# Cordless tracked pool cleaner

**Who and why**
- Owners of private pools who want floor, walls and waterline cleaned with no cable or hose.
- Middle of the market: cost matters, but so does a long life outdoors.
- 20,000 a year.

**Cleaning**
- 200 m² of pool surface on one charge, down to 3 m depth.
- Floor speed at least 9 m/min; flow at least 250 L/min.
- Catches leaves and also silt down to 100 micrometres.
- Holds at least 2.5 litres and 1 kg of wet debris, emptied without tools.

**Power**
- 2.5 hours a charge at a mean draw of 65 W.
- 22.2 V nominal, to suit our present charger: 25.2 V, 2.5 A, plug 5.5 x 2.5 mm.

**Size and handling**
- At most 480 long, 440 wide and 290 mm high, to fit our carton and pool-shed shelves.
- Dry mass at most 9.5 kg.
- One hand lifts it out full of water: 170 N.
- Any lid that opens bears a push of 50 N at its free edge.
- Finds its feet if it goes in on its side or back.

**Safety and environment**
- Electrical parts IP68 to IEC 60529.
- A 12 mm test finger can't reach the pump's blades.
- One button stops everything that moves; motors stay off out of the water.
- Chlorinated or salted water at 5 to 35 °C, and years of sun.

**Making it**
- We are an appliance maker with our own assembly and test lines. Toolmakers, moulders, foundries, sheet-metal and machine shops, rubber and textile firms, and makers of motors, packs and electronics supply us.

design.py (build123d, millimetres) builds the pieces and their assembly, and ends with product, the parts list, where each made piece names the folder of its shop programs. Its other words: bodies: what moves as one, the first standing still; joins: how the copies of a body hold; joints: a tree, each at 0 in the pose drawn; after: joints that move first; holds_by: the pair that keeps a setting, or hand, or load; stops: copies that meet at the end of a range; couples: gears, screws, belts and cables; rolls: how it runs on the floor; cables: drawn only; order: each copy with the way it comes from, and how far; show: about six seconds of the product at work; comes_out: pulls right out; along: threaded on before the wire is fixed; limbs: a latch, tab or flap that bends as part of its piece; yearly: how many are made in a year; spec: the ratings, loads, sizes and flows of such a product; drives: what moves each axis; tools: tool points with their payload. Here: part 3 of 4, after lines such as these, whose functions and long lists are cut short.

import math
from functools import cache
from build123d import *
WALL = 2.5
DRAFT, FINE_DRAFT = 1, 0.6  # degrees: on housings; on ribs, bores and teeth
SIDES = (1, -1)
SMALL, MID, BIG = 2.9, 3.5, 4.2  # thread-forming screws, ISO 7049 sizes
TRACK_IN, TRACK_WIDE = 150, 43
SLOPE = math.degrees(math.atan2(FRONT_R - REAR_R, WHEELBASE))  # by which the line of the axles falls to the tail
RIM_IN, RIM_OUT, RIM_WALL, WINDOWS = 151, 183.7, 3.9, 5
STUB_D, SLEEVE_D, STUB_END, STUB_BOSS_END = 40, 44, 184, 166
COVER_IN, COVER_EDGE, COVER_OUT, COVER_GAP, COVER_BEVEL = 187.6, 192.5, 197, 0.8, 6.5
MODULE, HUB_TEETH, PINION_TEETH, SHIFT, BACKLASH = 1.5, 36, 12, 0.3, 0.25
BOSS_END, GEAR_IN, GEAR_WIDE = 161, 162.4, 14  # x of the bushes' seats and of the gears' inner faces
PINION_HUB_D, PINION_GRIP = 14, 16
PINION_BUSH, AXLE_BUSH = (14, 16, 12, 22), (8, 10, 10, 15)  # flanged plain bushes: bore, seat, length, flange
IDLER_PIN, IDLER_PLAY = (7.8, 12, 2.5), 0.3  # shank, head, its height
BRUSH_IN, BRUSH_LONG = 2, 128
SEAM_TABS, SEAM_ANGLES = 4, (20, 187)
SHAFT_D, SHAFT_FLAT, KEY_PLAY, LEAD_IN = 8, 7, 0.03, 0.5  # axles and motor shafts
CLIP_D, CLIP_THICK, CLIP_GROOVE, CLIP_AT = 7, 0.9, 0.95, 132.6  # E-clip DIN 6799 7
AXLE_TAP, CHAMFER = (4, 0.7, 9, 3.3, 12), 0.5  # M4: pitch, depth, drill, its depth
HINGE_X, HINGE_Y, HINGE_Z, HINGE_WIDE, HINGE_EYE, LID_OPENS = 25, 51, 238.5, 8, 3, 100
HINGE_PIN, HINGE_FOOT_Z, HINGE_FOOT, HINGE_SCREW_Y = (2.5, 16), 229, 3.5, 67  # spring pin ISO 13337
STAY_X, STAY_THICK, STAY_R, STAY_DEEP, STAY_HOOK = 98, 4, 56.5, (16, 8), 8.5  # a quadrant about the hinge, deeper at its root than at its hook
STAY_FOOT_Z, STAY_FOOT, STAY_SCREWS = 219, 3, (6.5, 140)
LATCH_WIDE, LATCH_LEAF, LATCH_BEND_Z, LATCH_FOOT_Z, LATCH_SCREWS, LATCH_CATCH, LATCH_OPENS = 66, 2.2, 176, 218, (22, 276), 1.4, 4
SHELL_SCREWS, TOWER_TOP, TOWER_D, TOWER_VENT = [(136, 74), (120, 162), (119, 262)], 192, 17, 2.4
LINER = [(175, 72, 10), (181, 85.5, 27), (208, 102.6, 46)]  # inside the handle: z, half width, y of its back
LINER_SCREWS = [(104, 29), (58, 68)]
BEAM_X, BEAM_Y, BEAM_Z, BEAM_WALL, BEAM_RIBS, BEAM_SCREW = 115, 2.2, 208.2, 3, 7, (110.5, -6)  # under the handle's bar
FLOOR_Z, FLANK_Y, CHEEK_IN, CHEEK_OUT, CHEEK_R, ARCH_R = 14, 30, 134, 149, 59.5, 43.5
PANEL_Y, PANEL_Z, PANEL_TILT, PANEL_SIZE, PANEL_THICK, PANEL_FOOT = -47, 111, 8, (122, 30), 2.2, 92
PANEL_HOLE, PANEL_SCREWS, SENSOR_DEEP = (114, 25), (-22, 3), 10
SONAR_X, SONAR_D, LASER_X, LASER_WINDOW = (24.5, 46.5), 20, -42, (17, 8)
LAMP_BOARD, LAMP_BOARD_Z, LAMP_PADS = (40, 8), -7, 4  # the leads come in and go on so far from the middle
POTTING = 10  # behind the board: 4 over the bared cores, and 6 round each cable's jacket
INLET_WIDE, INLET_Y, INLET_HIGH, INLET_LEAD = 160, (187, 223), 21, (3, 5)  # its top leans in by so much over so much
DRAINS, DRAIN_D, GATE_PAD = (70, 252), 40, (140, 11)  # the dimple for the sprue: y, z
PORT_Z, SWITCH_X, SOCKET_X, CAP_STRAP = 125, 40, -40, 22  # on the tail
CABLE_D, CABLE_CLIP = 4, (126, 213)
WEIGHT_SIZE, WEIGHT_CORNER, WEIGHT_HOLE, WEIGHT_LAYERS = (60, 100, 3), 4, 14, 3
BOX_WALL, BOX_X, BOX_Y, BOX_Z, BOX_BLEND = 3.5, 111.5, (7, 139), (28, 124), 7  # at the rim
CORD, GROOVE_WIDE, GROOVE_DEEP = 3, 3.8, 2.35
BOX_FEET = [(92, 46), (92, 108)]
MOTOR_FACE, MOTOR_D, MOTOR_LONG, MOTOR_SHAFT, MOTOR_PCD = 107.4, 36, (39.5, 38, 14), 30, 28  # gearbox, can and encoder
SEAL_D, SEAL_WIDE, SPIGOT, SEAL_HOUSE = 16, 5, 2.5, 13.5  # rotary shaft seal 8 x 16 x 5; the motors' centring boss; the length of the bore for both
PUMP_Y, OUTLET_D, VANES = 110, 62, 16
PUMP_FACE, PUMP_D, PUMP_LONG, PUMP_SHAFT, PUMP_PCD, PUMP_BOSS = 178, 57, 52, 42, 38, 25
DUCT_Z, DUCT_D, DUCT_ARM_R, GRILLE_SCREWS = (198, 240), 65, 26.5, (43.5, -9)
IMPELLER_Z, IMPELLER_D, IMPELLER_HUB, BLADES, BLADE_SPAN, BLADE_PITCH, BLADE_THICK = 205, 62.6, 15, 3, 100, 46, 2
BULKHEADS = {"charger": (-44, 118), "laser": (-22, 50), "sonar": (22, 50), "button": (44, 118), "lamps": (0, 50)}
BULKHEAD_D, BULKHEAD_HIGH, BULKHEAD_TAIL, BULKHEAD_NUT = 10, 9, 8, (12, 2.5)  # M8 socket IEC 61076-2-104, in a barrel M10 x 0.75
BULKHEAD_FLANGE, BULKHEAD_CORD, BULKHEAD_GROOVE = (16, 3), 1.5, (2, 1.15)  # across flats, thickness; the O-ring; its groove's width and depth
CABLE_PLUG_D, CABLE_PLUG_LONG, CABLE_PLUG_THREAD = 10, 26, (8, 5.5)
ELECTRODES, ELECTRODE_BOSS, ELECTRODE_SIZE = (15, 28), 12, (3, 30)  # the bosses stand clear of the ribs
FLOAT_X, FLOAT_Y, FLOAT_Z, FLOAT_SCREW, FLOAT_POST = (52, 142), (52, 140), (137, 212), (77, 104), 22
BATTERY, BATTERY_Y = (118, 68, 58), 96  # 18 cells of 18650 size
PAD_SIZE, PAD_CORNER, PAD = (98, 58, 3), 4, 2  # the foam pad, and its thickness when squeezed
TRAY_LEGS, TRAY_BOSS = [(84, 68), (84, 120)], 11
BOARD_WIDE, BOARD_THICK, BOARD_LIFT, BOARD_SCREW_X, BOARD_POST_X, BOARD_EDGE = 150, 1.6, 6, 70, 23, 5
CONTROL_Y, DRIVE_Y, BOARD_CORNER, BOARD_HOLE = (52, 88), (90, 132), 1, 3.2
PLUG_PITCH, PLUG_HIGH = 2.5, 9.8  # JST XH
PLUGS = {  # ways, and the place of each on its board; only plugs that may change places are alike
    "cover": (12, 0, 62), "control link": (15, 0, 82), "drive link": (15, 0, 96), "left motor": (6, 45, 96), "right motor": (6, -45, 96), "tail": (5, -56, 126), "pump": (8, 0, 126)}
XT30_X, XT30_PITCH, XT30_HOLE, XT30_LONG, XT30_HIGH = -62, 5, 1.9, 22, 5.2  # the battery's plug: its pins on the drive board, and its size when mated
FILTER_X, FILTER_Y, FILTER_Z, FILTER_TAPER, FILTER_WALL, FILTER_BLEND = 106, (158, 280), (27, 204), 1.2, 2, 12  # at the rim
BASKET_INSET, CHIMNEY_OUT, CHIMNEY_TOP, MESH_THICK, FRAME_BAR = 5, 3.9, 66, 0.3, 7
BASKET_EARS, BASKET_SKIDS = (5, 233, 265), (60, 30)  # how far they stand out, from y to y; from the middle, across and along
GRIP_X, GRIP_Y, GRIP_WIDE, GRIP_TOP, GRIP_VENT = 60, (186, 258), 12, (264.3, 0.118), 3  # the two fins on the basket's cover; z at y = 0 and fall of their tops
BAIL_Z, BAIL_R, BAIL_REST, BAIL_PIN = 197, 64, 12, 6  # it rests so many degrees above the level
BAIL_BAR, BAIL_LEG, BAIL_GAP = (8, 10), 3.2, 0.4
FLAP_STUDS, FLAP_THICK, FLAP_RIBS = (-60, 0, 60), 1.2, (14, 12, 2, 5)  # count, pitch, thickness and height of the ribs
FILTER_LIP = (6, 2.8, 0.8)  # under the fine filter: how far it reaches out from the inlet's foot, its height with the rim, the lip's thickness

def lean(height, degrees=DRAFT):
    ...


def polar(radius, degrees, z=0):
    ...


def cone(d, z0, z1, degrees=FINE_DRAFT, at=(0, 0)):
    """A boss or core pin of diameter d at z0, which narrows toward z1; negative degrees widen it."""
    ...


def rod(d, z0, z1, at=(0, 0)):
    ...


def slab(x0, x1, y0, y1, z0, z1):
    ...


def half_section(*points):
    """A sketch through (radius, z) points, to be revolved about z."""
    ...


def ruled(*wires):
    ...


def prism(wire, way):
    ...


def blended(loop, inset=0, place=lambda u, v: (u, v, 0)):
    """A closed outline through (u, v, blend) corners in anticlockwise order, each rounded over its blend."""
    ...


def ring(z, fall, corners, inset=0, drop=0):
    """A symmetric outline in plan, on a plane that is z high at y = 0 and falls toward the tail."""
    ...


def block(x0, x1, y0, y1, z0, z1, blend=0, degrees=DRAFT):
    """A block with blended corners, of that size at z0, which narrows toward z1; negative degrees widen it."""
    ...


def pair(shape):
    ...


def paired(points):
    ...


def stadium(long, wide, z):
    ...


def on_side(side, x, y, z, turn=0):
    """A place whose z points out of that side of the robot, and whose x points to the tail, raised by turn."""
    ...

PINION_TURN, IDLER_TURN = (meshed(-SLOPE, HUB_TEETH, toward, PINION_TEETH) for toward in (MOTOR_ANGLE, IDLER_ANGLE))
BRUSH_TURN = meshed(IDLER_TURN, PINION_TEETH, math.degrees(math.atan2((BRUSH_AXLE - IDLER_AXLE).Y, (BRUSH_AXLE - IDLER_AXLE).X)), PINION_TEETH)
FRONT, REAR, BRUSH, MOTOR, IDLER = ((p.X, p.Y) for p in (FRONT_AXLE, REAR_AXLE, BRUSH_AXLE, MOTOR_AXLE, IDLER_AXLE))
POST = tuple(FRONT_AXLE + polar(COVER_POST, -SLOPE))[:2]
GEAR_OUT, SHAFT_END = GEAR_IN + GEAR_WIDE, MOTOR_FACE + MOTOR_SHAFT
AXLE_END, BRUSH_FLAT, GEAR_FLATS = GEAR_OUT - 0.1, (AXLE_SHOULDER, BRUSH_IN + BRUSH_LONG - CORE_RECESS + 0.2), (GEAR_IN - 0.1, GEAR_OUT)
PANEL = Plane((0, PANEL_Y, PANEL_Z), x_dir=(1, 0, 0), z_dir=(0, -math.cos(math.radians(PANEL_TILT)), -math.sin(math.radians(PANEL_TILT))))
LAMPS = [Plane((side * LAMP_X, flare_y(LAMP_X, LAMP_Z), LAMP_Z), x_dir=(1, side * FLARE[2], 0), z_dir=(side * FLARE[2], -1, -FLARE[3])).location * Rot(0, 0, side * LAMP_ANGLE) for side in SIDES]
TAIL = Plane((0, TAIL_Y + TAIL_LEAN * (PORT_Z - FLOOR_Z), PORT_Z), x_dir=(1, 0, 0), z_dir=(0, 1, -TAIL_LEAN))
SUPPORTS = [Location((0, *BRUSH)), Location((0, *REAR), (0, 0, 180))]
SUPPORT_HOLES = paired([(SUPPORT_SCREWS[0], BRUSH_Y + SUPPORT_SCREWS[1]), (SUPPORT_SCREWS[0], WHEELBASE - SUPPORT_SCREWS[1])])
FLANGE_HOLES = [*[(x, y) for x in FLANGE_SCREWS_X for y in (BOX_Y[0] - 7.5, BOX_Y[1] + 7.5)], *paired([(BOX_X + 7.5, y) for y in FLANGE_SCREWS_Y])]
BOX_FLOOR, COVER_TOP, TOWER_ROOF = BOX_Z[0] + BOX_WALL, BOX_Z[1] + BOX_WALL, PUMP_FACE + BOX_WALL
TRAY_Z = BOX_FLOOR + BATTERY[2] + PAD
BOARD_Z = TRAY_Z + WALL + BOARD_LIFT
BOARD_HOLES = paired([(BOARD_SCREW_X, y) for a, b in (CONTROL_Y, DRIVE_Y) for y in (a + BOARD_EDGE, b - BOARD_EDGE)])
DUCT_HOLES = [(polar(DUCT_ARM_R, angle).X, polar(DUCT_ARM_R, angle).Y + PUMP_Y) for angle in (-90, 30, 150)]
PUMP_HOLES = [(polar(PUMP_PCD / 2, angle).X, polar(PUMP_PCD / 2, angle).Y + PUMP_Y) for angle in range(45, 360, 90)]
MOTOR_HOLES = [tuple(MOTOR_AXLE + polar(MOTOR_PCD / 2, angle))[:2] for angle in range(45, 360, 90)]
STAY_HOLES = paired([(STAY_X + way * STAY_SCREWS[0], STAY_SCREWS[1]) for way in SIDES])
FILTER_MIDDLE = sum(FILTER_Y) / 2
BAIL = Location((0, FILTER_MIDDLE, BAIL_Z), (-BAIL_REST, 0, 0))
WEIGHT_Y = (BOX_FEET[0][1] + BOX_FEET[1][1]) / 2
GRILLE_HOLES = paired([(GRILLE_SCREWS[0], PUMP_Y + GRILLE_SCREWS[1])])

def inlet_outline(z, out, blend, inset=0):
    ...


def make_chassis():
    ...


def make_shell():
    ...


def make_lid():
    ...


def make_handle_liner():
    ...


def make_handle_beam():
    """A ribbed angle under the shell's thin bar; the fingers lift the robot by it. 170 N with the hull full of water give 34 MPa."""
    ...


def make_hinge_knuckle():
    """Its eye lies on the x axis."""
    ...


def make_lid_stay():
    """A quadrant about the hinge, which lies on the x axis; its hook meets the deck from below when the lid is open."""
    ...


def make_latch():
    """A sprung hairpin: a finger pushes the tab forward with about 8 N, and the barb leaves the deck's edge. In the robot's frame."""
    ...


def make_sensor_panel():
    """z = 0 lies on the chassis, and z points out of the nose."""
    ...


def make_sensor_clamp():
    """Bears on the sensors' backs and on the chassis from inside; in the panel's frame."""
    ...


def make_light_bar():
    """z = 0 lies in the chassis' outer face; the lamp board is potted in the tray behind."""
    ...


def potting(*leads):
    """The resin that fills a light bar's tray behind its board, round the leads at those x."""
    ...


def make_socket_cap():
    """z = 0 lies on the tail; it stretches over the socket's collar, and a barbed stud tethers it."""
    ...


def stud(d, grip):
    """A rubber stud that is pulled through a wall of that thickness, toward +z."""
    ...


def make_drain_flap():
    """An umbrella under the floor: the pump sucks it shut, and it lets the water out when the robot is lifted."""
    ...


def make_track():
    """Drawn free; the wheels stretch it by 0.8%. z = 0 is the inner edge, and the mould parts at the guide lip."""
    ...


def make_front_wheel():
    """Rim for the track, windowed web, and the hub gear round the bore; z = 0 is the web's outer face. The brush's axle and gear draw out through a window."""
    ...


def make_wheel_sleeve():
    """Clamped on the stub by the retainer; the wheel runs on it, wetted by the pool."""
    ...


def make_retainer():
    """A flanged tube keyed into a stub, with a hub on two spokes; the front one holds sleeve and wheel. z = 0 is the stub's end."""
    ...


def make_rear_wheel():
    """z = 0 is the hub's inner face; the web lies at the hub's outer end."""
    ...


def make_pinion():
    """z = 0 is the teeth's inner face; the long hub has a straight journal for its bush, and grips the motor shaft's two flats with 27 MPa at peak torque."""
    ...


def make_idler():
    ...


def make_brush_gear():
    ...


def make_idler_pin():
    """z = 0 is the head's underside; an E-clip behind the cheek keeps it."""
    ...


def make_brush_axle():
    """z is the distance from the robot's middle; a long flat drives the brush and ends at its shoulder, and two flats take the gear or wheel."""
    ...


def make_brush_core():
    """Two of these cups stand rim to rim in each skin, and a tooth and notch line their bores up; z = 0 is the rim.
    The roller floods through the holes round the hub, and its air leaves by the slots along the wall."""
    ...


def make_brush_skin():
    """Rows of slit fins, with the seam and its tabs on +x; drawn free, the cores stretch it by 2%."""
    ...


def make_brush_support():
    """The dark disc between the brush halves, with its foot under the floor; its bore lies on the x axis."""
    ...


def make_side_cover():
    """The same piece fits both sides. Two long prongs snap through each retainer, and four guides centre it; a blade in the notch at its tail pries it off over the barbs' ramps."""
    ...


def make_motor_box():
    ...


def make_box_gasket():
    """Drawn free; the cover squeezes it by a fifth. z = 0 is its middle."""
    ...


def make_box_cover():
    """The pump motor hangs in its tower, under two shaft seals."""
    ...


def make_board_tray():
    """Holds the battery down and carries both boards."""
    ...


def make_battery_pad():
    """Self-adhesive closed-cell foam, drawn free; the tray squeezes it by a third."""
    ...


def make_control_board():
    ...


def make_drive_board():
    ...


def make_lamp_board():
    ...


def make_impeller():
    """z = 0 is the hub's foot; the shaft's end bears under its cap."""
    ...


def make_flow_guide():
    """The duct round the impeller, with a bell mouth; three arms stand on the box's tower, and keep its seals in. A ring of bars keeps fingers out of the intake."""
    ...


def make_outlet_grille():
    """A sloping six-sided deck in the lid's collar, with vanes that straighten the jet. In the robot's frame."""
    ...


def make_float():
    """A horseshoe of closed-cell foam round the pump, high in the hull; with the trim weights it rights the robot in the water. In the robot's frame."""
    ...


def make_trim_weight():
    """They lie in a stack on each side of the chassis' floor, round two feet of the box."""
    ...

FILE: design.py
# Filters: a coarse basket that hangs in a fine one, both with mesh behind moulded bars. Built in the robot's own frame.
# The bail lifts them out together; cover and basket only rest in place, and lift off for emptying.

def filter_outline(z, inset):
    return ring(z, 0, [(FILTER_X, FILTER_Y[0], FILTER_BLEND), (FILTER_X, FILTER_Y[1], FILTER_BLEND)], inset + lean(FILTER_Z[1] - z, FILTER_TAPER))


def filter_body(inset, z0, z1):
    return ruled(filter_outline(z0, inset), filter_outline(z1, inset))


def mesh_span(inset):
    return FILTER_Z[0] + inset + FILTER_WALL, FILTER_Z[1] - 16


def filter_windows(inset):
    """Three tiers of windows: four across, two along."""
    low, high = mesh_span(inset)
    split = lambda a, b, count: [(a + (b - a + FRAME_BAR) * k / count, a + (b - a + FRAME_BAR) * (k + 1) / count - FRAME_BAR) for k in range(count)]
    margin, tiers = FILTER_BLEND + 5, split(low + 8, high - 4, 3)
    across = [slab(*x, 140, 300, *z) for x in split(margin - FILTER_X, FILTER_X - margin, 4) for z in tiers]
    return across, [slab(-120, 120, *y, *z) for y in split(FILTER_Y[0] + margin, FILTER_Y[1] - margin, 2) for z in tiers]


def mesh(inset):
    with BuildPart() as sleeve:
        add(filter_body(inset + FILTER_WALL, *mesh_span(inset)))
        add(filter_body(inset + FILTER_WALL + MESH_THICK, *mesh_span(inset)), mode=Mode.SUBTRACT)
    return sleeve.part


def make_fine_mesh():
    return mesh(0)


def make_coarse_mesh():
    return mesh(BASKET_INSET)


def chimney(depth):
    out = CHIMNEY_OUT - depth
    return block(-INLET_WIDE / 2 - out, INLET_WIDE / 2 + out, INLET_Y[0] - out, INLET_Y[1] + out, FILTER_Z[0] + 1 - depth / 4, CHIMNEY_TOP - depth, 6 + out / 2)


def bail_holes():
    return Plane.YZ * rod(BAIL_PIN + 0.4, -200, 200, (FILTER_MIDDLE, BAIL_Z))


def make_fine_filter():
    """A funnel in its floor leads the basket's chimney in; two lugs on each end stop the bail at rest and upright."""
    (low, high), out, half = FILTER_Z, CHIMNEY_OUT + 0.3, BAIL_BAR[1] / 2
    lug = (FILTER_X - 1, FILTER_X + 2.7)
    lugs = [BAIL * slab(*lug, -20, -12, -half - WALL, -half), slab(*lug, FILTER_MIDDLE + half, FILTER_MIDDLE + half + WALL, BAIL_Z + 2, high)]
    with BuildPart() as frame:
        add(filter_body(0, low, high))
        add(filter_body(FILTER_WALL, low + FILTER_WALL, high), mode=Mode.SUBTRACT)
        for windows in (*filter_windows(0), bail_holes()):
            add(windows, mode=Mode.SUBTRACT)
        add([shape for lug in lugs for shape in pair(lug)])
        add(ruled(inlet_outline(low + 1, out, 8, -4), inlet_outline(low + 4.5, out, 8, -3.8)))
        add(ruled(*[inlet_outline(z, out, 8, inset) for z, inset in ((low, 0), (low + FILTER_WALL, 0), (low + 4.5, -2.8))]), mode=Mode.SUBTRACT)
    return frame.part


def make_filter_lip():
    """Moulded onto the fine filter's floor, it keeps silt from slipping out between basket and inlet.
    A flat lip hangs under a rim, with room to bend up; drawn flat round the inlet, but its mould makes the mouth 0.7 smaller all round."""
    wide, high, thick = FILTER_LIP
    low = FILTER_Z[0] - high
    around = lambda z, out: inlet_outline(z, 2, 8, -out)
    with BuildPart() as lip:
        extrude(Face(around(low, wide), [around(low, 0.02 - lean(low - FLOOR_Z - 0.5, 2))]), thick, dir=(0, 0, 1))
        extrude(Face(around(low + thick, wide - 0.5), [around(low + thick, 2)]), high - thick, dir=(0, 0, 1))
    return lip.part


def make_bail():
    """Its pins lie on the x axis, and its bar on -y; the legs spring apart to let the pins in. 55 N, a filter full of water, give 24 MPa in the bar."""
    (deep, wide), inner = BAIL_BAR, FILTER_X + BAIL_GAP
    outer, tip, r = inner + BAIL_LEG, FILTER_X - FILTER_WALL - 1.8, BAIL_PIN / 2
    plan = [(outer, -BAIL_R - deep, 10), (outer, wide, 0), (inner, wide, 0), (inner, -BAIL_R, 8)]
    side = [(-BAIL_R - deep - 1, -wide / 2, 0), (wide / 2, -wide / 2, 4.8), (wide / 2, wide / 2, 4.8), (-BAIL_R - deep - 1, wide / 2, 0)]
    pin = Plane.YZ * Solid.revolve(half_section((0, tip), (r - 0.8, tip), (r, tip + 0.8), (r, inner + 1), (0, inner + 1)), 360, Axis.Z)
    with BuildPart() as bail:
        add(ruled(*[ring(z, 0, plan, lean(z, FINE_DRAFT)) for z in (-wide, 0, wide)]))
        add(prism(blended(side, 0, lambda y, z: (-outer - 1, y, z)), (2 * outer + 2, 0, 0)), mode=Mode.INTERSECT)
        add(pair(pin))
        with GridLocations(52, 0, 4, 1):
            add([block(-25, 25, -BAIL_R - deep + WALL, -BAIL_R - WALL, way * wide / 2, way * WALL / 2) for way in SIDES], mode=Mode.SUBTRACT)
        add([cone(3, way * wide / 2, way * WALL / 2, DRAFT, at) for way in SIDES for at in paired([(outer - 3.6, -BAIL_R - 1)])], mode=Mode.SUBTRACT)
    return bail.part


def make_coarse_basket():
    """Dirt comes up the chimney in its floor, and stays inside. Its flange lies on the fine filter's rim, skids centre it there, and two ears lift it."""
    low, high, (out, *ears), (skid_x, skid_y) = FILTER_Z[0] + BASKET_INSET, FILTER_Z[1], BASKET_EARS, BASKET_SKIDS
    ramp = ruled(*[filter_outline(high - under, inset) for under, inset in ((13, BASKET_INSET + 0.3), (5, FILTER_WALL + 0.3), (-1, FILTER_WALL + 0.3))])
    skids = [block(way * skid_x - 0.9, way * skid_x + 0.9, 140, 300, high + 2, high - 14, 0, FINE_DRAFT) for way in SIDES]
    skids += [block(-120, 120, FILTER_MIDDLE + way * skid_y - 0.9, FILTER_MIDDLE + way * skid_y + 0.9, high + 2, high - 14, 0, FINE_DRAFT) for way in SIDES]
    with BuildPart() as basket:
        add([filter_body(BASKET_INSET, low, high), filter_body(0, high, high + FILTER_WALL), *pair(block(FILTER_X - 4, FILTER_X + out, *ears, high, high + FILTER_WALL, 3, 0))])
        for skid in skids:
            add(ramp & skid)
        add(filter_body(BASKET_INSET + FILTER_WALL, low + FILTER_WALL, high + FILTER_WALL), mode=Mode.SUBTRACT)
        for windows in filter_windows(BASKET_INSET):
            add(windows, mode=Mode.SUBTRACT)
        add(chimney(0))
        add(chimney(FILTER_WALL), mode=Mode.SUBTRACT)
        add(block(4 - INLET_WIDE / 2, INLET_WIDE / 2 - 4, INLET_Y[0] + 10, INLET_Y[1] - 1, CHIMNEY_TOP - FILTER_WALL, CHIMNEY_TOP, 4, 0), mode=Mode.SUBTRACT)
        add([rod(4, CHIMNEY_TOP - FILTER_WALL, CHIMNEY_TOP, (x, INLET_Y[0] + 3)) for x in FLAP_STUDS], mode=Mode.SUBTRACT)
    return basket.part


def make_inlet_flap():
    """The check valve on the chimney: the flow lifts its rear edge. Ribs bridge the opening, and sag 0.5 under a hull full of water. z = 0 is its seat, y = 0 its row of studs."""
    long, (count, pitch, thick, high) = INLET_Y[1] - INLET_Y[0], FLAP_RIBS
    with BuildPart() as flap:
        with BuildSketch():
            with Locations((0, long / 2 - 3)):
                RectangleRounded(INLET_WIDE + 2, long + 5, 3)
        extrude(amount=FLAP_THICK)
        with GridLocations(pitch, 0, count, 1):
            add(block(-thick / 2, thick / 2, 4.5, long - 1.2, FLAP_THICK / 2, FLAP_THICK + high))
        add([Pos(x, 0) * Rot(180, 0, 0) * stud(3.9, FILTER_WALL) for x in FLAP_STUDS])
    return flap.part


def cover_grip(depth):
    """A hollow fin on the basket's cover, on the +x side."""
    seat, half = FILTER_Z[1] + FILTER_WALL, GRIP_WIDE / 2 - depth
    fin = block(GRIP_X - half, GRIP_X + half, GRIP_Y[0] + depth, GRIP_Y[1] - depth, seat + (depth == 0), 250, 4 - 0.75 * depth, 1.5)
    return fin & prism(ring(GRIP_TOP[0] - depth, GRIP_TOP[1], [(FILTER_X, FILTER_Y[0], 0), (FILTER_X, FILTER_Y[1], 0)]), (0, 0, -60))


def make_basket_cover():
    """A skirt centres it in the basket. The shut lid stands just over its two fins, and keeps it and the filters down; the air in the basket leaves through their tops."""
    seat, fit = FILTER_Z[1] + FILTER_WALL, BASKET_INSET + FILTER_WALL + 0.25
    with BuildPart() as cover:
        add([filter_body(0, seat, seat + FILTER_WALL), ruled(*[filter_outline(seat - under, fit + inset) for under, inset in ((-1, 0), (5, 0.2), (7, 0.8))])])
        add(ruled(filter_outline(seat, fit + 2), filter_outline(seat - 7, fit + 1.8)), mode=Mode.SUBTRACT)
        add(pair(cover_grip(0)))
        add(pair(cover_grip(FILTER_WALL)), mode=Mode.SUBTRACT)
        add([rod(GRIP_VENT, seat, 250, at) for at in paired([(GRIP_X, GRIP_Y[0] + 6)])], mode=Mode.SUBTRACT)
    return cover.part


# Bought parts, drawn simply

def pan_screw(d, long, head, high, point):
    """The head bears on z = 0 and the shank points to -z."""
    with BuildPart() as screw:
        revolve(half_section((0, high), (head * 0.33, high), (head / 2, high * 0.55), (head / 2, 0), (d / 2, 0), (d / 2, point - long), (max(d / 2 - point, 0.1 * d), -long), (0, -long)), Axis.Z)
        with Locations((0, 0, high)):
            Box(head * 0.5, d * 0.18, high, mode=Mode.SUBTRACT)
            Box(d * 0.18, head * 0.5, high, mode=Mode.SUBTRACT)
    return screw.part


def tapping_screw(d, long):
    return pan_screw(d, long, 1.9 * d, 0.83 * d, 0.8 * d)


def washer(bore, outside, thick):
    with BuildPart() as disc:
        with BuildSketch():
            Circle(outside / 2)
            Circle(bore / 2, mode=Mode.SUBTRACT)
        extrude(amount=thick)
    return disc.part


def nut(bore, flats, thick):
    with BuildPart() as hexagon:
        with BuildSketch():
            RegularPolygon(flats / 2, 6, major_radius=False)
            Circle(bore / 2, mode=Mode.SUBTRACT)
        extrude(amount=thick)
    return hexagon.part


def make_e_clip():
    with BuildPart() as clip:
        add(washer(CLIP_D, 14, CLIP_THICK))
        add(prism(Wire.make_polygon([(0, -2.9), (8, -3.4), (8, 3.4), (0, 2.9)]), (0, 0, CLIP_THICK)), mode=Mode.SUBTRACT)
    return clip.part


def dowel(d, long):
    with BuildPart() as pin:
        Cylinder(d / 2, long, align=(Align.CENTER, Align.CENTER, Align.MIN))
        chamfer(pin.edges().filter_by(GeomType.CIRCLE), 0.1 * d)
    return pin.part


def make_spring_pin():
    """Drawn as it sits in its hole."""
    (d, long), bore, slit = HINGE_PIN, 1.9, 0.3
    with BuildPart() as pin:
        add(dowel(d, long))
        add([rod(bore, 0, long), slab(0, d, -slit / 2, slit / 2, 0, long)], mode=Mode.SUBTRACT)
    return pin.part


def flanged_bush(bore, seat, long, flange):
    """The flange seats on z = 0."""
    with BuildPart() as bush:
        revolve(half_section((bore / 2 + 0.03, 1), (flange / 2, 1), (flange / 2, 0), (seat / 2, 0), (seat / 2, 1.8 - long), (seat / 2 - 0.4, 1 - long), (bore / 2 + 0.03, 1 - long)), Axis.Z)
    return bush.part

def make_shaft_seal():
    """The dry side lies on z = 0; the sprung lip faces the water."""
    r, out = SHAFT_D / 2, SEAL_D / 2
    with BuildPart() as seal:
        revolve(half_section((r + 0.8, 0), (out - 0.3, 0), (out, 0.5), (out, SEAL_WIDE), (out - 1.1, SEAL_WIDE), (out - 1.1, 1.5), (r + 1.8, 1.5), (r + 1.8, SEAL_WIDE - 0.5), (r + 0.8, SEAL_WIDE - 0.5),
                             (r, SEAL_WIDE - 1.5), (r + 0.7, 1.5)), Axis.Z)
    return seal.part


def motor_shaft(long, flat, flats):
    """Out of the motor's face at z = 0, with one flat on +x or two, and an M3 hole in its end."""
    with BuildPart() as shaft:
        add(rod(SHAFT_D, -7, long))
        chamfer(shaft.edges().group_by(Axis.Z)[-1], 0.5)
        add([*pair(slab(SHAFT_FLAT - SHAFT_D / 2, SHAFT_D, -SHAFT_D, SHAFT_D, long - flat, long))[:flats], rod(3, long - 9, long)], mode=Mode.SUBTRACT)
    return shaft.part


def make_drive_motor():
    gearbox, can, encoder = MOTOR_LONG
    r, end = MOTOR_D / 2, -gearbox - can - encoder
    with BuildPart() as motor:
        revolve(half_section((4.05, SPIGOT), (SEAL_D / 2 - 0.05, SPIGOT), (SEAL_D / 2 - 0.05, 0), (r - 0.4, 0), (r, -0.4), (r, 0.5 - gearbox), (r - 0.6, -gearbox), (r - 0.1, -gearbox - 0.5), (r - 0.1, 1 - gearbox - can),
                             (r - 2, -gearbox - can), (r - 2, end), (0, end), (0, -7), (4.05, -7)), Axis.Z)
        with PolarLocations(MOTOR_PCD / 2, 4, 45):
            add(rod(3, -7, 0), mode=Mode.SUBTRACT)
    return motor.part


def make_pump_motor():
    r = PUMP_D / 2
    with BuildPart() as motor:
        revolve(half_section((4.05, SPIGOT), (PUMP_BOSS / 2, SPIGOT), (PUMP_BOSS / 2, 0), (r - 1, 0), (r, -1), (r, -8), (r - 0.6, -8.5), (r - 0.6, 12 - PUMP_LONG), (r, 11.5 - PUMP_LONG), (r, 1 - PUMP_LONG),
                             (r - 1, -PUMP_LONG), (0, -PUMP_LONG), (0, -7), (4.05, -7)), Axis.Z)
        with PolarLocations(PUMP_PCD / 2, 4, 45):
            add(rod(4, -8, 0), mode=Mode.SUBTRACT)
    return motor.part


def make_battery():
    """Three layers of six cells under a shrink sleeve, with the protection board at one end."""
    long, wide, high = BATTERY
    with BuildPart() as pack:
        with BuildSketch(Plane.XZ) as section:
            with Locations((0, high / 2)):
                RectangleRounded(long, high, 9)
        extrude(section.sketch, wide / 2, both=True)
    return pack.part


def make_sonar():
    """Sender and receiver on one potted base; in the panel's frame."""
    with BuildPart() as sonar:
        with BuildSketch() as base:
            with Locations((sum(SONAR_X) / 2, 0)):
                SlotCenterToCenter(SONAR_X[1] - SONAR_X[0] - 3, PANEL_HOLE[1] - 1.5)
        extrude(base.sketch, -SENSOR_DEEP)
        add([cone(SONAR_D - 0.6, 0, PANEL_THICK, 5, (x, 0)) for x in SONAR_X])
    return sonar.part


def make_laser():
    with BuildPart() as laser:
        add(block(LASER_X - 11, LASER_X + 11, -7, 7, -SENSOR_DEEP, 0, 2, 0))
        add(Pos(LASER_X, 0) * prism(stadium(LASER_WINDOW[0] - 0.4, LASER_WINDOW[1] - 0.4, 0), (0, 0, 0.6)))
        add(cone(6, 0.6, 2, 40, (LASER_X + 3, 0)))
    return laser.part


def make_bulkhead():
    """It goes in from inside the box; z = 0 is its flange, with the groove for the O-ring."""
    r, bore, (flats, thick), (wide, deep) = BULKHEAD_D / 2, CABLE_PLUG_THREAD[0] / 2, BULKHEAD_FLANGE, BULKHEAD_GROOVE
    with BuildPart() as socket:
        revolve(half_section((0, BULKHEAD_HIGH - 6), (bore, BULKHEAD_HIGH - 6), (bore, BULKHEAD_HIGH), (r - 0.3, BULKHEAD_HIGH), (r, BULKHEAD_HIGH - 0.3), (r, -thick), (r - 1, -thick), (r - 1, -BULKHEAD_TAIL),
                             (0, -BULKHEAD_TAIL)), Axis.Z)
        add(Pos(0, 0, -thick) * nut(BULKHEAD_D - 1, flats, thick))
        add(Pos(0, 0, -deep) * washer(BULKHEAD_D, BULKHEAD_D + 2 * wide, deep), mode=Mode.SUBTRACT)
    return socket.part


def make_bulkhead_seal():
    with BuildPart() as seal:
        Torus((BULKHEAD_D + BULKHEAD_CORD) / 2, BULKHEAD_CORD / 2)
    return seal.part


def make_cable_plug():
    """Moulded onto its cable; the knurled ring seats on z = 0."""
    r, (d, long) = CABLE_PLUG_D / 2, CABLE_PLUG_THREAD
    with BuildPart() as body:
        revolve(half_section((0, -long), (d / 2 - 0.4, -long), (d / 2, 0.4 - long), (d / 2, 0), (r, 0), (r, 8), (r - 0.8, 8), (r - 0.8, 9), (r - 0.3, 9), (r - 0.3, 18), (3, CABLE_PLUG_LONG), (0, CABLE_PLUG_LONG)), Axis.Z)
    return body.part


def make_switch():
    with BuildPart() as switch:
        revolve(half_section((0, -3), (6.05, -3), (6.05, 2), (8.4, 2), (9, 1.4), (9, 0), (8, 0), (8, -15), (7, -15), (7, -26), (0, -26)), Axis.Z)
    return switch.part


def make_switch_button():
    with BuildPart() as button:
        add(rod(12, -0.5, 2.3))
    return button.part


def make_socket():
    with BuildPart() as socket:
        revolve(half_section((0, 1), (1.25, 1), (1.25, -8), (2.85, -8), (2.85, 3), (7.1, 3), (7.5, 2.6), (7.5, 0), (6, 0), (6, -11), (5, -11), (5, -20), (0, -20)), Axis.Z)
    return socket.part


def plug(ways):
    """A keyed header with its plug in it, standing on the board."""
    x = (ways - 1) * PLUG_PITCH / 2
    with BuildPart() as header:
        add([slab(-x - 2.45, x + 2.45, -3.4, 2.35, 0, 7), slab(-x - 1.6, x + 1.6, -2.4, 1.6, 7, PLUG_HIGH)])
        add([slab(way * x - 0.5, way * x + 0.5, 1.6, 2.35, 3, 7) for way in SIDES], mode=Mode.SUBTRACT)
    return header.part


def make_battery_plug():
    """An XT30 header with its plug in it, lying on the board; the pins stand at x = 0."""
    with BuildPart() as header:
        add([slab(-13.1, -4.1, -XT30_PITCH, XT30_PITCH, 0, XT30_HIGH), slab(-XT30_LONG, -13.1, 0.2 - XT30_PITCH, XT30_PITCH - 0.2, 0.2, XT30_HIGH - 0.2)])
        add([slab(-4.1, 0.8, y - 0.8, y + 0.8, 0, 3.4) for y in (-XT30_PITCH / 2, XT30_PITCH / 2)])
    return header.part


# Places of the copies

def down(x, y, z):
    """A screw that is driven downward, or anything that stands upright."""
    return Location((x, y, z))


def up(x, y, z):
    """A screw that is driven upward."""
    return Location((x, y, z), (180, 0, 0))


def both_sides(x, at, turn=0):
    return [on_side(side, x, *at, turn) for side in SIDES]


def on_axles(x):
    """Left and right front brush, then left and right rear wheel."""
    return both_sides(x, BRUSH, BRUSH_TURN) + both_sides(x, REAR, -SLOPE)


def plugs(ways):
    return [down(x, y, BOARD_Z + BOARD_THICK) for count, x, y in PLUGS.values() if count == ways]


def bulkheads(z, *names):
    return [down(*BULKHEADS[name], BOX_Z[1] + z) for name in names]


FLIP = Rot(180, 0, 0)
SEAL_STEPS = (SPIGOT, SPIGOT + SEAL_WIDE)

if __name__ == "__main__":
    track, front_wheel, rear_wheel, sleeve, retainer, side_cover = make_track(), make_front_wheel(), make_rear_wheel(), make_wheel_sleeve(), make_retainer(), make_side_cover()
    pinion, idler, idler_pin, brush_gear = make_pinion(), make_idler(), make_idler_pin(), make_brush_gear()
    axle, core, brush_skin, support = make_brush_axle(), make_brush_core(), make_brush_skin(), make_brush_support()
    knuckle, stay, light_bar, lamp_board, drain_flap, weight = make_hinge_knuckle(), make_lid_stay(), make_light_bar(), make_lamp_board(), make_drain_flap(), make_trim_weight()
    drive_motor, drive_shaft, seal, e_clip = make_drive_motor(), motor_shaft(MOTOR_SHAFT, PINION_GRIP + 0.5, 2), make_shaft_seal(), make_e_clip()
    bulkhead, bulkhead_seal, bulkhead_nut, cable_plug = make_bulkhead(), make_bulkhead_seal(), nut(BULKHEAD_D, *BULKHEAD_NUT), make_cable_plug()
    pinion_bush, axle_bush, hinge_pin, electrode = flanged_bush(*PINION_BUSH), flanged_bush(*AXLE_BUSH), make_spring_pin(), dowel(*ELECTRODE_SIZE)
    small_screw, mid_screw, big_screw = tapping_screw(SMALL, 9.5), tapping_screw(MID, 13), tapping_screw(BIG, 13)
    m3_screw, m4_screw, m4_washer, wide_washer = pan_screw(3, 10, 5.6, 2.4, 0.36), pan_screw(4, 8, 8, 3.1, 0.5), washer(4.3, 9, 0.8), washer(4.3, 12, 1)
    m3_sealing, m4_sealing, plug6, plug15 = pan_screw(3, 20, 5.6, 2.4, 0.36), pan_screw(4, 10, 8, 3.1, 0.5), plug(6), plug(15)
    assembly = Compound(children=[
        Location() * make_chassis(),  # Chassis-1
        Location() * make_shell(),  # Shell-1
        Location() * make_handle_liner(),  # Handle liner-1
        Location() * make_handle_beam(),  # Handle beam-1
        Location() * make_lid(),  # Lid-1
        Location() * make_latch(),  # Latch-1
        *[Location((side * HINGE_X, HINGE_Y, HINGE_Z)) * knuckle for side in SIDES],  # Hinge knuckle
        *[Location((side * STAY_X, HINGE_Y, HINGE_Z)) * stay for side in SIDES],  # Lid stay
        *[place * hinge_pin for place in both_sides(HINGE_X - HINGE_PIN[1] / 2, (HINGE_Y, HINGE_Z))],  # Hinge pin
        PANEL.location * make_sensor_panel(),  # Sensor panel-1
        PANEL.location * make_sensor_clamp(),  # Sensor clamp-1
        PANEL.location * make_sonar(),  # Sonar-1
        PANEL.location * make_laser(),  # Laser range finder-1
        *[place * light_bar for place in LAMPS],  # Light bar
        *[place * Pos(0, 0, LAMP_BOARD_Z) * lamp_board for place in LAMPS],  # Lamp board
        LAMPS[0] * potting(LAMP_PADS, -LAMP_PADS),  # Left lamp potting-1
        LAMPS[1] * potting(LAMP_PADS),  # Right lamp potting-1
        TAIL.location * Pos(SWITCH_X, 0) * make_switch(),  # Power switch-1
        TAIL.location * Pos(SWITCH_X, 0) * make_switch_button(),  # Power switch button-1
        TAIL.location * Pos(SWITCH_X, 0, -WALL - 3) * nut(16, 18, 3),  # Power switch nut-1
        TAIL.location * Pos(SOCKET_X, 0) * make_socket(),  # Charging socket-1
        TAIL.location * Pos(SOCKET_X, 0, -WALL - 3) * nut(12, 14, 3),  # Charging socket nut-1
        TAIL.location * Pos(SOCKET_X, 0) * make_socket_cap(),  # Socket cap-1
        *[down(*at, FLOOR_Z) * drain_flap for at in paired([DRAINS])],  # Drain flap
        *[place * track for place in both_sides(TRACK_IN, FRONT, -SLOPE)],  # Track
        *[place * front_wheel for place in both_sides(RIM_OUT, FRONT, -SLOPE)],  # Front wheel
        *[place * sleeve for place in both_sides(BOSS_END, FRONT)],  # Wheel sleeve
        *[place * retainer for at in (FRONT, POST) for place in both_sides(STUB_END, at)],  # Retainer
        *[place * rear_wheel for place in both_sides(GEAR_IN, REAR, -SLOPE)],  # Rear wheel
        *[place * side_cover for place in both_sides(COVER_OUT, FRONT, -SLOPE)],  # Side cover
        *[place * pinion for place in both_sides(GEAR_IN, MOTOR, PINION_TURN)],  # Pinion
        *[place * idler for place in both_sides(GEAR_IN, IDLER, IDLER_TURN)],  # Idler
        *[place * idler_pin for place in both_sides(GEAR_OUT + IDLER_PLAY, IDLER)],  # Idler pin
        *[place * brush_gear for place in both_sides(GEAR_IN, BRUSH, BRUSH_TURN)],  # Brush gear
        *[place * pinion_bush for place in both_sides(BOSS_END, MOTOR)],  # Pinion bush
        *[place * axle_bush for place in on_axles(BOSS_END)],  # Axle bush
        *[place * axle for place in on_axles(0)],  # Brush axle
        *[place * way * core for place in on_axles(BRUSH_IN + BRUSH_LONG / 2) for way in (Location(), FLIP)],  # Brush core
        *[on_side(side, BRUSH_IN, *at, turn) * brush_skin for at in (BRUSH, REAR) for side, turn in zip(SIDES, SEAM_ANGLES)],  # Brush skin
        *[place * support for place in SUPPORTS],  # Brush support
        *[place * e_clip for place in both_sides(CLIP_AT, BRUSH, 45) + both_sides(CLIP_AT, REAR, 135) + both_sides(CHEEK_IN - 0.1 - CLIP_THICK, IDLER, 90)],  # E-clip
        *[place * m4_washer for place in on_axles(GEAR_OUT)],  # Axle washer
        *[place * m4_screw for place in on_axles(GEAR_OUT + 0.8)],  # Axle screw
        Location() * make_motor_box(),  # Motor box-1
        down(0, 0, BOX_Z[1] - GROOVE_DEEP + CORD / 2) * make_box_gasket(),  # Box gasket-1
        Location() * make_box_cover(),  # Box cover-1
        *[place * drive_motor for place in both_sides(MOTOR_FACE, MOTOR)],  # Drive motor
        *[place * drive_shaft for place in both_sides(MOTOR_FACE, MOTOR, PINION_TURN)],  # Drive motor shaft
        *[place * m3_sealing for at in MOTOR_HOLES for place in both_sides(MOTOR_FACE + SEAL_HOUSE, at)],  # Drive motor screw
        *[place * seal for step in SEAL_STEPS for place in (*both_sides(MOTOR_FACE + step, MOTOR), down(0, PUMP_Y, PUMP_FACE + step))],  # Shaft seal
        down(0, PUMP_Y, PUMP_FACE) * make_pump_motor(),  # Pump motor-1
        down(0, PUMP_Y, PUMP_FACE) * motor_shaft(PUMP_SHAFT, PUMP_FACE + PUMP_SHAFT - IMPELLER_Z + 0.5, 1),  # Pump motor shaft-1
        *[down(*at, TOWER_ROOF) * m4_sealing for at in PUMP_HOLES],  # Pump motor screw
        down(0, PUMP_Y, IMPELLER_Z) * make_impeller(),  # Impeller-1
        *[place * m3_screw for place in (*both_sides(SHAFT_END + 3, MOTOR), down(0, PUMP_Y, PUMP_FACE + PUMP_SHAFT + 3))],  # Shaft screw
        Location() * make_flow_guide(),  # Flow guide-1
        Location() * make_outlet_grille(),  # Outlet grille-1
        down(0, BATTERY_Y, BOX_FLOOR) * make_battery(),  # Battery-1
        down(0, BATTERY_Y, TRAY_Z - PAD) * make_battery_pad(),  # Battery pad-1
        Location() * make_board_tray(),  # Board tray-1
        down(0, sum(CONTROL_Y) / 2, BOARD_Z) * make_control_board(),  # Control board-1
        down(0, sum(DRIVE_Y) / 2, BOARD_Z) * make_drive_board(),  # Drive board-1
        down(XT30_X, sum(DRIVE_Y) / 2, BOARD_Z + BOARD_THICK) * make_battery_plug(),  # Battery plug-1
        plugs(5)[0] * plug(5),  # Five-way plug-1
        *[place * plug6 for place in plugs(6)],  # Six-way plug
        plugs(8)[0] * plug(8),  # Eight-way plug-1
        plugs(12)[0] * plug(12),  # Twelve-way plug-1
        *[place * plug15 for place in plugs(15)],  # Link plug
        *[place * bulkhead for place in bulkheads(0, "charger")],  # Three-pin bulkhead
        *[place * bulkhead for place in bulkheads(0, "laser", "sonar")],  # Four-pin bulkhead
        *[place * bulkhead for place in bulkheads(0, "button")],  # Five-pin bulkhead
        *[place * bulkhead for place in bulkheads(0, "lamps")],  # Six-pin bulkhead
        *[place * cable_plug for place in bulkheads(BULKHEAD_HIGH, "charger")],  # Three-pin plug
        *[place * cable_plug for place in bulkheads(BULKHEAD_HIGH, "laser", "sonar")],  # Four-pin plug
        *[place * cable_plug for place in bulkheads(BULKHEAD_HIGH, "button")],  # Five-pin plug
        *[place * cable_plug for place in bulkheads(BULKHEAD_HIGH, "lamps")],  # Six-pin plug
        *[place * bulkhead_seal for place in bulkheads(BULKHEAD_CORD / 2 - BULKHEAD_GROOVE[1], *BULKHEADS)],  # Bulkhead seal
        *[place * bulkhead_nut for place in bulkheads(BOX_WALL, *BULKHEADS)],  # Bulkhead nut
        *[down(*at, BOX_Z[1] - 5) * electrode for at in paired([ELECTRODES])],  # Water electrode
        Location() * make_float(),  # Float-1
        *[down(*at, COVER_TOP + FLOAT_POST) * wide_washer for at in paired([FLOAT_SCREW])],  # Float washer
        *[down(*at, FLOOR_Z + WALL + k * WEIGHT_SIZE[2]) * weight for k in range(WEIGHT_LAYERS) for at in paired([(BOX_FEET[0][0], WEIGHT_Y)])],  # Trim weight
        Location() * make_fine_filter(),  # Fine filter-1
        Location() * make_fine_mesh(),  # Fine mesh-1
        Location() * make_filter_lip(),  # Filter lip-1
        BAIL * make_bail(),  # Bail-1
        Location() * make_coarse_basket(),  # Coarse basket-1
        Location() * make_coarse_mesh(),  # Coarse mesh-1
        down(0, INLET_Y[0] + 3, CHIMNEY_TOP) * make_inlet_flap(),  # Inlet flap-1
        Location() * make_basket_cover(),  # Basket cover-1
        *[down(*at, COVER_TOP) * mid_screw for at in FLANGE_HOLES],  # Flange screw
        *[down(*at, BOX_FLOOR + TRAY_BOSS + WALL) * mid_screw for at in paired(TRAY_LEGS)],  # Tray screw
        *[down(*at, BOARD_Z + BOARD_THICK) * small_screw for at in BOARD_HOLES],  # Board screw
        *[down(*at, DUCT_Z[0] + 3) * small_screw for at in DUCT_HOLES],  # Guide screw
        *[down(*at, DUCT_Z[1] + 2) * small_screw for at in GRILLE_HOLES],  # Grille screw
        *[down(*at, HINGE_FOOT_Z + HINGE_FOOT) * small_screw for at in paired([(HINGE_X, HINGE_SCREW_Y)])],  # Knuckle screw
        *[PANEL.location * up(x, 0, -SENSOR_DEEP - 2) * small_screw for x in PANEL_SCREWS],  # Panel screw
        *[up(*at, LATCH_FOOT_Z - WALL + 0.17) * mid_screw for at in paired([LATCH_SCREWS])],  # Latch screw
        *[up(*at, STAY_FOOT_Z - STAY_FOOT - 0.05) * mid_screw for at in STAY_HOLES],  # Stay screw
        *[up(*at, BEAM_Z) * small_screw for at in paired([BEAM_SCREW])],  # Beam screw
        *[up(*at, LINER[-1][0] - WALL) * mid_screw for at in paired(LINER_SCREWS)],  # Liner screw
        *[up(*at, FLOOR_Z - 3) * mid_screw for at in SUPPORT_HOLES],  # Support screw
        *[up(*at, FLOOR_Z) * big_screw for at in paired(BOX_FEET)],  # Box screw
        *[up(*at, TOWER_TOP - WALL) * big_screw for at in paired(SHELL_SCREWS)],  # Shell screw
        *[down(*at, COVER_TOP + FLOAT_POST + 1) * big_screw for at in paired([FLOAT_SCREW])],  # Float screw
        *[place * big_screw for at in (FRONT, POST) for place in both_sides(STUB_BOSS_END + 0.1 + WALL, at)],  # Retainer screw
    ])


def made(name, material, finish, **more):
    return {name: {"folder": name.lower().replace(" ", "_"), "material": material, "finish": finish, **more}}


def stainless(name, bought, **more):
    return {name: {"bought": bought, "material": "stainless steel 316", "finish": "stainless steel", **more}}


def unit(name, bought, material, finish, grams, **more):
    return {name: {"bought": bought, "material": material, "finish": finish, "grams": grams, **more}}


def thread(male, d, pitch, z0, z1, at=(0, 0)):
    return {"male": male, "d": d, "pitch": pitch, "from": [*at, z0], "to": [*at, z1]}


def copies(name, *numbers):
    return [f"{name}-{number}" for number in numbers]


def put(names, way, travel):
    return {"put": [names] if isinstance(names, str) else names, "from": list(way), "travel": travel}


WHITE, PALE, GREY, DARK, BLACK = "#ececee plastic", "#d9d9db plastic", "#b4b4b8 plastic", "#444447 plastic", "#1c1c1e plastic"
GEARMOTOR = "planetary gear motor 36 mm, 18 V winding, 51:1, 75 rpm at 1 N m and 0.93 A, 38 mm can, Hall encoder, 16 mm pilot and stainless shaft 8 x 30 with two flats to order"
PUMP_MOTOR = "brushless motor 57 mm, 24 V, 65 W, 3000 rpm, 0.2 N m, 3.4 A, ball bearings, Hall sensors and driver inside, stainless shaft"
SWITCH = "panel push button 16 mm, latching, changeover, flush, 3 A, potted on its cable, IP68"
SOCKET = "charging socket 5.5 x 2.5, M12, 30 V 5 A, potted on its cable, IP68"
PINS = {"Three": ("3 pins, A-coded, 3 A", 1), "Four": ("4 pins, A-coded, 3 A", 2), "Five": ("5 pins, B-coded, 3 A", 1), "Six": ("6 pins, A-coded, 1.5 A", 1)}  # each kind of M8 connector, and how many
RESIN = "polyurethane potting resin, two parts"
PLUS, MINUS, SIGNALS = "red plastic", "black plastic", "grey plastic"
ABOVE, BELOW = (0, 0, 1), (0, 0, -1)
HANDS = (("left", 1, 1), ("right", 2, -1))  # name, number of its copies, side


def brush_copies(k):
    return [f"Brush axle-{k}", *copies("Brush core", 2 * k - 1, 2 * k), f"Brush skin-{k}", f"E-clip-{k}", f"Axle washer-{k}", f"Axle screw-{k}"]


def drive_train(hand, k, side):
    """Bodies, joints and couples of one side: motor, hub gear, track and rear wheel; hub gear, idler and front brush."""
    axes = {"pinion": (MOTOR, [f"Pinion-{k}", f"Drive motor shaft-{k}", f"Shaft screw-{k}"]), "front wheel": (FRONT, [f"Front wheel-{k}"]), "idler": (IDLER, [f"Idler-{k}"]),
            "front brush": (BRUSH, [f"Brush gear-{k}", *brush_copies(k)]), "rear wheel": (REAR, [f"Rear wheel-{k}", *brush_copies(k + 2)])}
    return ({f"{hand} {name}": members for name, (_, members) in axes.items()},
            [{"name": f"{hand} {name}", "type": "hinge", "on": "hull", "moves": f"{hand} {name}", "at": [side * GEAR_IN, *at], "axis": [1, 0, 0]} for name, (at, _) in axes.items()],
            [{"follows": f"{hand} front wheel", "drive": f"{hand} pinion", "ratio": -PINION_TEETH / HUB_TEETH, "between": [f"Front wheel-{k}", f"Pinion-{k}"]},
             {"follows": f"{hand} idler", "drive": f"{hand} front wheel", "ratio": -HUB_TEETH / PINION_TEETH, "between": [f"Idler-{k}", f"Front wheel-{k}"]},
             {"follows": f"{hand} front brush", "drive": f"{hand} idler", "ratio": -1, "between": [f"Brush gear-{k}", f"Idler-{k}"]},
             {"follows": f"{hand} rear wheel", "drive": f"{hand} front wheel", "between": [f"Rear wheel-{k}", f"Front wheel-{k}"], "belt": f"Track-{k}"}])


def motor_steps(k, side):
    out, inside = (side, 0, 0), [-side * (MOTOR_SHAFT + 1), 0, 0]
    return [{"put": [f"Drive motor-{k}", f"Drive motor shaft-{k}"], "path": [inside, [0, 0, 70]]}, put(copies("Drive motor screw", *range(k, 9, 2)), out, 35),
            put(f"Shaft seal-{k}", out, 35), put(f"Shaft seal-{k + 3}", out, 30)]


def brush_steps(k, side, toward):
    """A brush goes up between support and cheek and onto the support's hub, and its axle in from the side; toward is the way to the robot's end."""
    out = (side, 0, 0)
    return [{"group": f"brush {k}", "steps": [{"put": [f"Brush skin-{k}"]}, put(f"Brush core-{2 * k - 1}", out, 70), put(f"Brush core-{2 * k}", (-side, 0, 0), 70)]},
            {"put": [f"@brush {k}"], "path": [[side * 3.4, 0, 0], [0, 0, -90]]}, put(f"Brush axle-{k}", out, 190), put(f"E-clip-{k}", (0, toward, -1), 60)]


def wheel_steps(k, side):
    out = (side, 0, 0)
    return [put(f"Idler-{k}", out, 20), put(f"Idler pin-{k}", out, 60), put(f"E-clip-{k + 4}", BELOW, 40),
            put(f"Pinion-{k}", out, 65), put(f"Shaft screw-{k}", out, 55), put([f"Brush gear-{k}", f"Rear wheel-{k}"], out, 40), put(copies("Axle washer", k, k + 2), out, 15),
            put(copies("Axle screw", k, k + 2), out, 20), put(f"Wheel sleeve-{k}", out, 30), put(f"Front wheel-{k}", out, 40), put(copies("Retainer", k, k + 2), out, 20),
            put(copies("Retainer screw", k, k + 2), out, 30), put(f"Track-{k}", out, 50), put(f"Side cover-{k}", out, 40)]


def cable(d, finish, *points):
    """Through (point, direction) pairs; no cable crosses a joint."""
    return {"d": d, "finish": finish, "through": [["hull", [round(v, 2) for v in point], [round(v, 3) for v in Vector(way).normalized()]] for point, way in points]}


def plug_top(name, dx=0):
    return (PLUGS[name][1] + dx, PLUGS[name][2], BOARD_Z + BOARD_THICK + PLUG_HIGH)


def into_box(name, way):
    """The last run of an outside cable: level that way, then down into its plug on the box's cover."""
    top = Vector(*BULKHEADS[name], BOX_Z[1] + BULKHEAD_HIGH + CABLE_PLUG_LONG)
    drop = OVER_BOX - top.Z
    return [(top + Vector(0, 0, drop) - Vector(way) * drop, way), (top, BELOW)]


def sensor_cable(name, x):
    """Out of the sensor's back, and in a slack loop over the box."""
    side, back = math.copysign(1, x), tuple(-PANEL.z_dir)
    return cable(CABLE_D, "black rubber", (PANEL.from_local_coords((x, 0, -SENSOR_DEEP)), back), (PANEL.from_local_coords((x, 0, -SENSOR_DEEP - 3)), back), ((x + side * 16, -19, 120), (side, 0, 0.4)),
                 ((side * 80, -19, 136), (side * 0.8, 0.25, 0.5)), ((side * 94, 0, 148), (0, 1, 0.25)), ((side * 66, 17, 157), (-side, 0, 0.2)), *into_box(name, (0, 1, 0)))


def tail_cable(name, x, deep, side):
    """Behind the filters, outside the two rear towers, and down into the clip between them."""
    (clip_x, clip_y), floor = CABLE_CLIP, FLOOR_Z + WALL + CABLE_D
    run = [((abs(x) + 18, 287, PORT_Z), (1, 0, 0)), ((112, 287, 112), (1, 0, -0.2)), ((134.3, 262, 103), (0, -1, -0.4)), ((131, 239, 55), (-0.1, -0.25, -1)), ((clip_x, clip_y + 5, floor), (0, -1, 0)),
           ((clip_x, clip_y - 5, floor), (0, -1, 0)), ((130, 186, 55), (0.1, -0.25, 1)), ((135, 165, 122), (0, -0.5, 0.9)), ((118, 146, 158), (-1, -0.1, 0.4)), ((60, 147, OVER_BOX), (-1, 0, 0))]
    return cable(CABLE_D, "black rubber", (TAIL.from_local_coords((x, 0, -deep)), tuple(-TAIL.z_dir)), *[((side * u, v, w), (side * a, b, c)) for (u, v, w), (a, b, c) in run],
                 *into_box(name, (0, -1, 0)))


def lamp_back(k):
    return tuple(-Plane(LAMPS[k]).z_dir)


def lamp_steps(hand, k):
    back = lamp_back(k - 1)
    return [{"group": f"lamp {k}", "steps": [{"put": [f"Light bar-{k}"]}, put(f"Lamp board-{k}", back, 10), {"put": [f"{hand.title()} lamp potting-1"], "in_place": "poured"}]},
            {"put": [f"@lamp {k}"], "path": [[10 * v for v in back], [0, 0, 60]]}]


def from_lamp(k, x):
    """Out of the back of a lamp board, and round toward the robot's middle."""
    pad, back, side = (LAMPS[k] * Pos(x, 0, LAMP_BOARD_Z)).position, Vector(lamp_back(k)), SIDES[k]
    free = pad + back * (POTTING + 1)
    return [(pad, back), (free, back), (free + Vector(-side * 15, 9, 0.5), (-side, 0, 0))]


def backward(points):
    return [(point, -Vector(way)) for point, way in reversed(points)]


def onto_plug(name, way, dx=0):
    """The last run of a lead inside the box: level over the boards, then down into its plug."""
    top = Vector(plug_top(name, dx))
    drop = OVER_BOARDS - top.Z
    return [(top + Vector(0, 0, drop) - Vector(way) * drop, way), (top, BELOW)]


def motor_lead(hand, side, finish, way):
    """From the encoder's cap to that way of the motor's plug, counted from the plug's middle."""
    x, (y, z), dx = MOTOR_FACE - sum(MOTOR_LONG) + MOTOR_LONG[2] / 2, MOTOR, way * PLUG_PITCH
    return cable(1.5, finish, ((side * x + (dx + 2) * 0.8, y, z + MOTOR_D / 2 - 2), ABOVE), ((side * 38 + dx, y + 12, OVER_BOARDS - 1), (side * 0.6, 0.8, 0)),
                 ((side * 45 + dx, 62, OVER_BOARDS), (0, 1, 0)), *onto_plug(f"{hand} motor", (0, 1, 0), dx))


def pump_lead(finish, way):
    """From the motor's underside, in a slack loop over the drive board."""
    y, z = PUMP_Y - 5 + way * 1.5, OVER_BOARDS - 1
    return cable(1.5, finish, ((22, y, PUMP_FACE - PUMP_LONG), BELOW), ((14, y, z), (-1, 0, 0)), ((-26, y, z), (-1, 0, 0)), ((-26, PLUGS["pump"][2] - 3 - way * 1.5, z), (1, 0, 0)),
                 *onto_plug("pump", tuple(polar(1, 20 + 10 * way)), way * PLUG_PITCH))


def battery_lead(finish, side):
    """Out of the pack's end, up beside the tray, and into the back of its plug."""
    y = sum(DRIVE_Y) / 2 + side * XT30_PITCH / 2
    return cable(2, finish, ((-BATTERY[0] / 2, BATTERY_Y + side * 8, BOX_FLOOR + BATTERY[2] / 2), (-1, 0, 0)), ((-101, y, TRAY_Z - 4), ABOVE),
                 ((XT30_X - XT30_LONG, y, BOARD_Z + BOARD_THICK + XT30_HIGH / 2), (1, 0, 0)))

def bulkhead_lead(name, side, reach, turn, under, *rest):
    """A flat lead from a bulkhead's tail, in a slack loop toward that side of the box; it runs so far under the tail."""
    (x, y), top = BULKHEADS[name], BOX_Z[1] - BULKHEAD_TAIL
    return cable(1.3, SIGNALS, ((x, y, top), BELOW), ((x + side * under, y, top - under), (side, 0, 0)), ((side * reach, y, top - under), (side, 0, 0)),
                 ((side * reach, y + turn, top - under + 2), (-side, 0, 0)), *rest)


def link_lead(finish, way):
    dx = way * PLUG_PITCH
    return cable(1.2, finish, (plug_top("control link", dx), ABOVE), ((dx, (CONTROL_Y[1] + DRIVE_Y[0]) / 2, OVER_BOARDS - 1), (0, 1, 0)), (plug_top("drive link", dx), BELOW))


def electrode_cable(side):
    """In a slack loop over the right drive motor."""
    (x, y), z = (side * ELECTRODES[0], ELECTRODES[1]), OVER_BOARDS - 7 + side
    return cable(1.3, "yellow plastic", ((x, y, BOX_Z[1] - 5), BELOW), ((x - 8, y - 4, z), (-1, -0.5, 0)), ((-58, 17, z), (-1, 0, 0)), ((-58, 39, z), (1, 0, 0)), ((-26, 39, z), (1, 0, 0)),
                 *onto_plug("cover", (0, 1, 0), (side / 2 - 5) * PLUG_PITCH))


trains = [drive_train(*hand) for hand in HANDS]
panel_in, tail_out = tuple(-PANEL.z_dir), tuple(TAIL.z_dir)
filter_copies = ["Fine filter-1", "Fine mesh-1", "Filter lip-1", "Coarse basket-1", "Coarse mesh-1", "Inlet flap-1", "Basket cover-1"]
control_plugs, drive_plugs = ["Twelve-way plug-1", "Link plug-1"], ["Battery plug-1", "Five-way plug-1", *copies("Six-way plug", 1, 2), "Eight-way plug-1", "Link plug-2"]
bulkhead_copies, cable_plugs = ([f"{pins}-pin {kind}-{k + 1}" for pins, (_, count) in PINS.items() for k in range(count)] for kind in ("bulkhead", "plug"))
OVER_BOARDS, OVER_BOX = BOX_Z[1] - 4.5, BOX_Z[1] + BULKHEAD_HIGH + CABLE_PLUG_LONG + 14  # the levels at which leads cross the boards, and cables come to their plugs

product = {
    "name": "Cordless tracked pool cleaner",
    "yearly": 20000,
    "pieces": {
        **made("Chassis", "ASA", DARK), **made("Shell", "ASA", WHITE), **made("Handle liner", "ASA", BLACK), **made("Lid", "ASA", GREY),
        **made("Handle beam", "PBT-GF30", BLACK), **made("Lid stay", "PBT-GF30", BLACK), **made("Trim weight", "stainless steel 316", "stainless steel"),
        **made("Latch", "acetal (POM)", GREY), **made("Hinge knuckle", "acetal (POM)", BLACK), **made("Sensor panel", "PC", "#2a2a2c plastic"), **made("Sensor clamp", "ABS", BLACK),
        **made("Light bar", "PC", "#ffffff plastic"), **made("Socket cap", "silicone", "black rubber"), **made("Drain flap", "silicone", "black rubber"),
        **made("Track", "TPU", PALE), **made("Front wheel", "acetal (POM)", GREY), **made("Rear wheel", "acetal (POM)", GREY), **made("Wheel sleeve", "HDPE", WHITE),
        **made("Retainer", "acetal (POM)", GREY), **made("Side cover", "ASA", WHITE), **made("Pinion", "PBT-GF30", WHITE), **made("Idler", "PBT-GF30", WHITE),
        **made("Brush gear", "acetal (POM)", WHITE), **made("Idler pin", "stainless steel 316", "stainless steel"),
        **made("Brush axle", "stainless steel 316", "stainless steel", threads=[thread(False, *AXLE_TAP[:2], AXLE_END, AXLE_END - AXLE_TAP[2])]),
        **made("Brush core", "ABS", GREY), **made("Brush skin", "TPE", "#c4c4c6 plastic"), **made("Brush support", "acetal (POM)", BLACK),
        **made("Motor box", "PC", DARK), **made("Box cover", "PC", DARK), **made("Box gasket", "silicone", "#b5482e rubber"), **made("Board tray", "ABS V0", BLACK), **made("Battery pad", "foam", "black foam"),
        **made("Impeller", "PP-GF30", BLACK), **made("Flow guide", "PP-GF30", BLACK), **made("Outlet grille", "ASA", PALE), **made("Float", "foam", "white foam"),
        **made("Fine filter", "PP", WHITE), **made("Coarse basket", "PP", WHITE), **made("Basket cover", "PP", WHITE), **made("Bail", "PP-GF30", GREY), **made("Inlet flap", "silicone", "black rubber"), **made("Filter lip", "TPE", "black rubber"),
        **made("Control board", "FR4", "green"), **made("Drive board", "FR4", "green"), **made("Lamp board", "FR4", "white"),
        **unit("Fine mesh", "polyester filter mesh sleeve, 80 micron", "polyester mesh", "light grey fabric", 9),
        **unit("Coarse mesh", "polyester filter mesh sleeve, 180 micron", "polyester mesh", "light grey fabric", 9),
        **unit("Drive motor", GEARMOTOR, "steel and zinc", "grey zinc steel", 340, threads=[thread(False, 3, 0.5, 0, -7, tuple(polar(MOTOR_PCD / 2, angle))[:2]) for angle in range(45, 360, 90)]),
        **unit("Drive motor shaft", GEARMOTOR, "stainless steel 316", "stainless steel", 12, threads=[thread(False, 3, 0.5, MOTOR_SHAFT, MOTOR_SHAFT - 9)]),
        **unit("Pump motor", PUMP_MOTOR, "steel and aluminium", "black paint", 520, threads=[thread(False, 4, 0.7, 0, -8, (x, y - PUMP_Y)) for x, y in PUMP_HOLES]),
        **unit("Pump motor shaft", PUMP_MOTOR, "stainless steel 316", "stainless steel", 18, threads=[thread(False, 3, 0.5, PUMP_SHAFT, PUMP_SHAFT - 9)]),
        **unit("Left lamp potting", RESIN, "polyurethane", "black plastic", 4.5), **unit("Right lamp potting", RESIN, "polyurethane", "black plastic", 4.5),
        **unit("Shaft seal", "rotary shaft seal 8 x 16 x 5, type A, FKM, stainless spring", "rubber FKM", "brown rubber", 1.5),
        **unit("Battery", "lithium-ion battery pack 6S3P 18650, 22.2 V 10.5 Ah, with protection board and thermistor", "lithium-ion cells", "blue plastic", 900),
        **unit("Sonar", "potted underwater sonar module, sender and receiver, 5 V 30 mA", "ABS and epoxy", "#2a2a2c plastic", 22),
        **unit("Laser range finder", "potted laser range finder module, 5 V 20 mA", "PC and epoxy", "#77777c plastic", 5),
        **unit("Power switch", SWITCH, "stainless steel 316", "stainless steel", 14, threads=[thread(True, 16, 1, 0, -15)]),
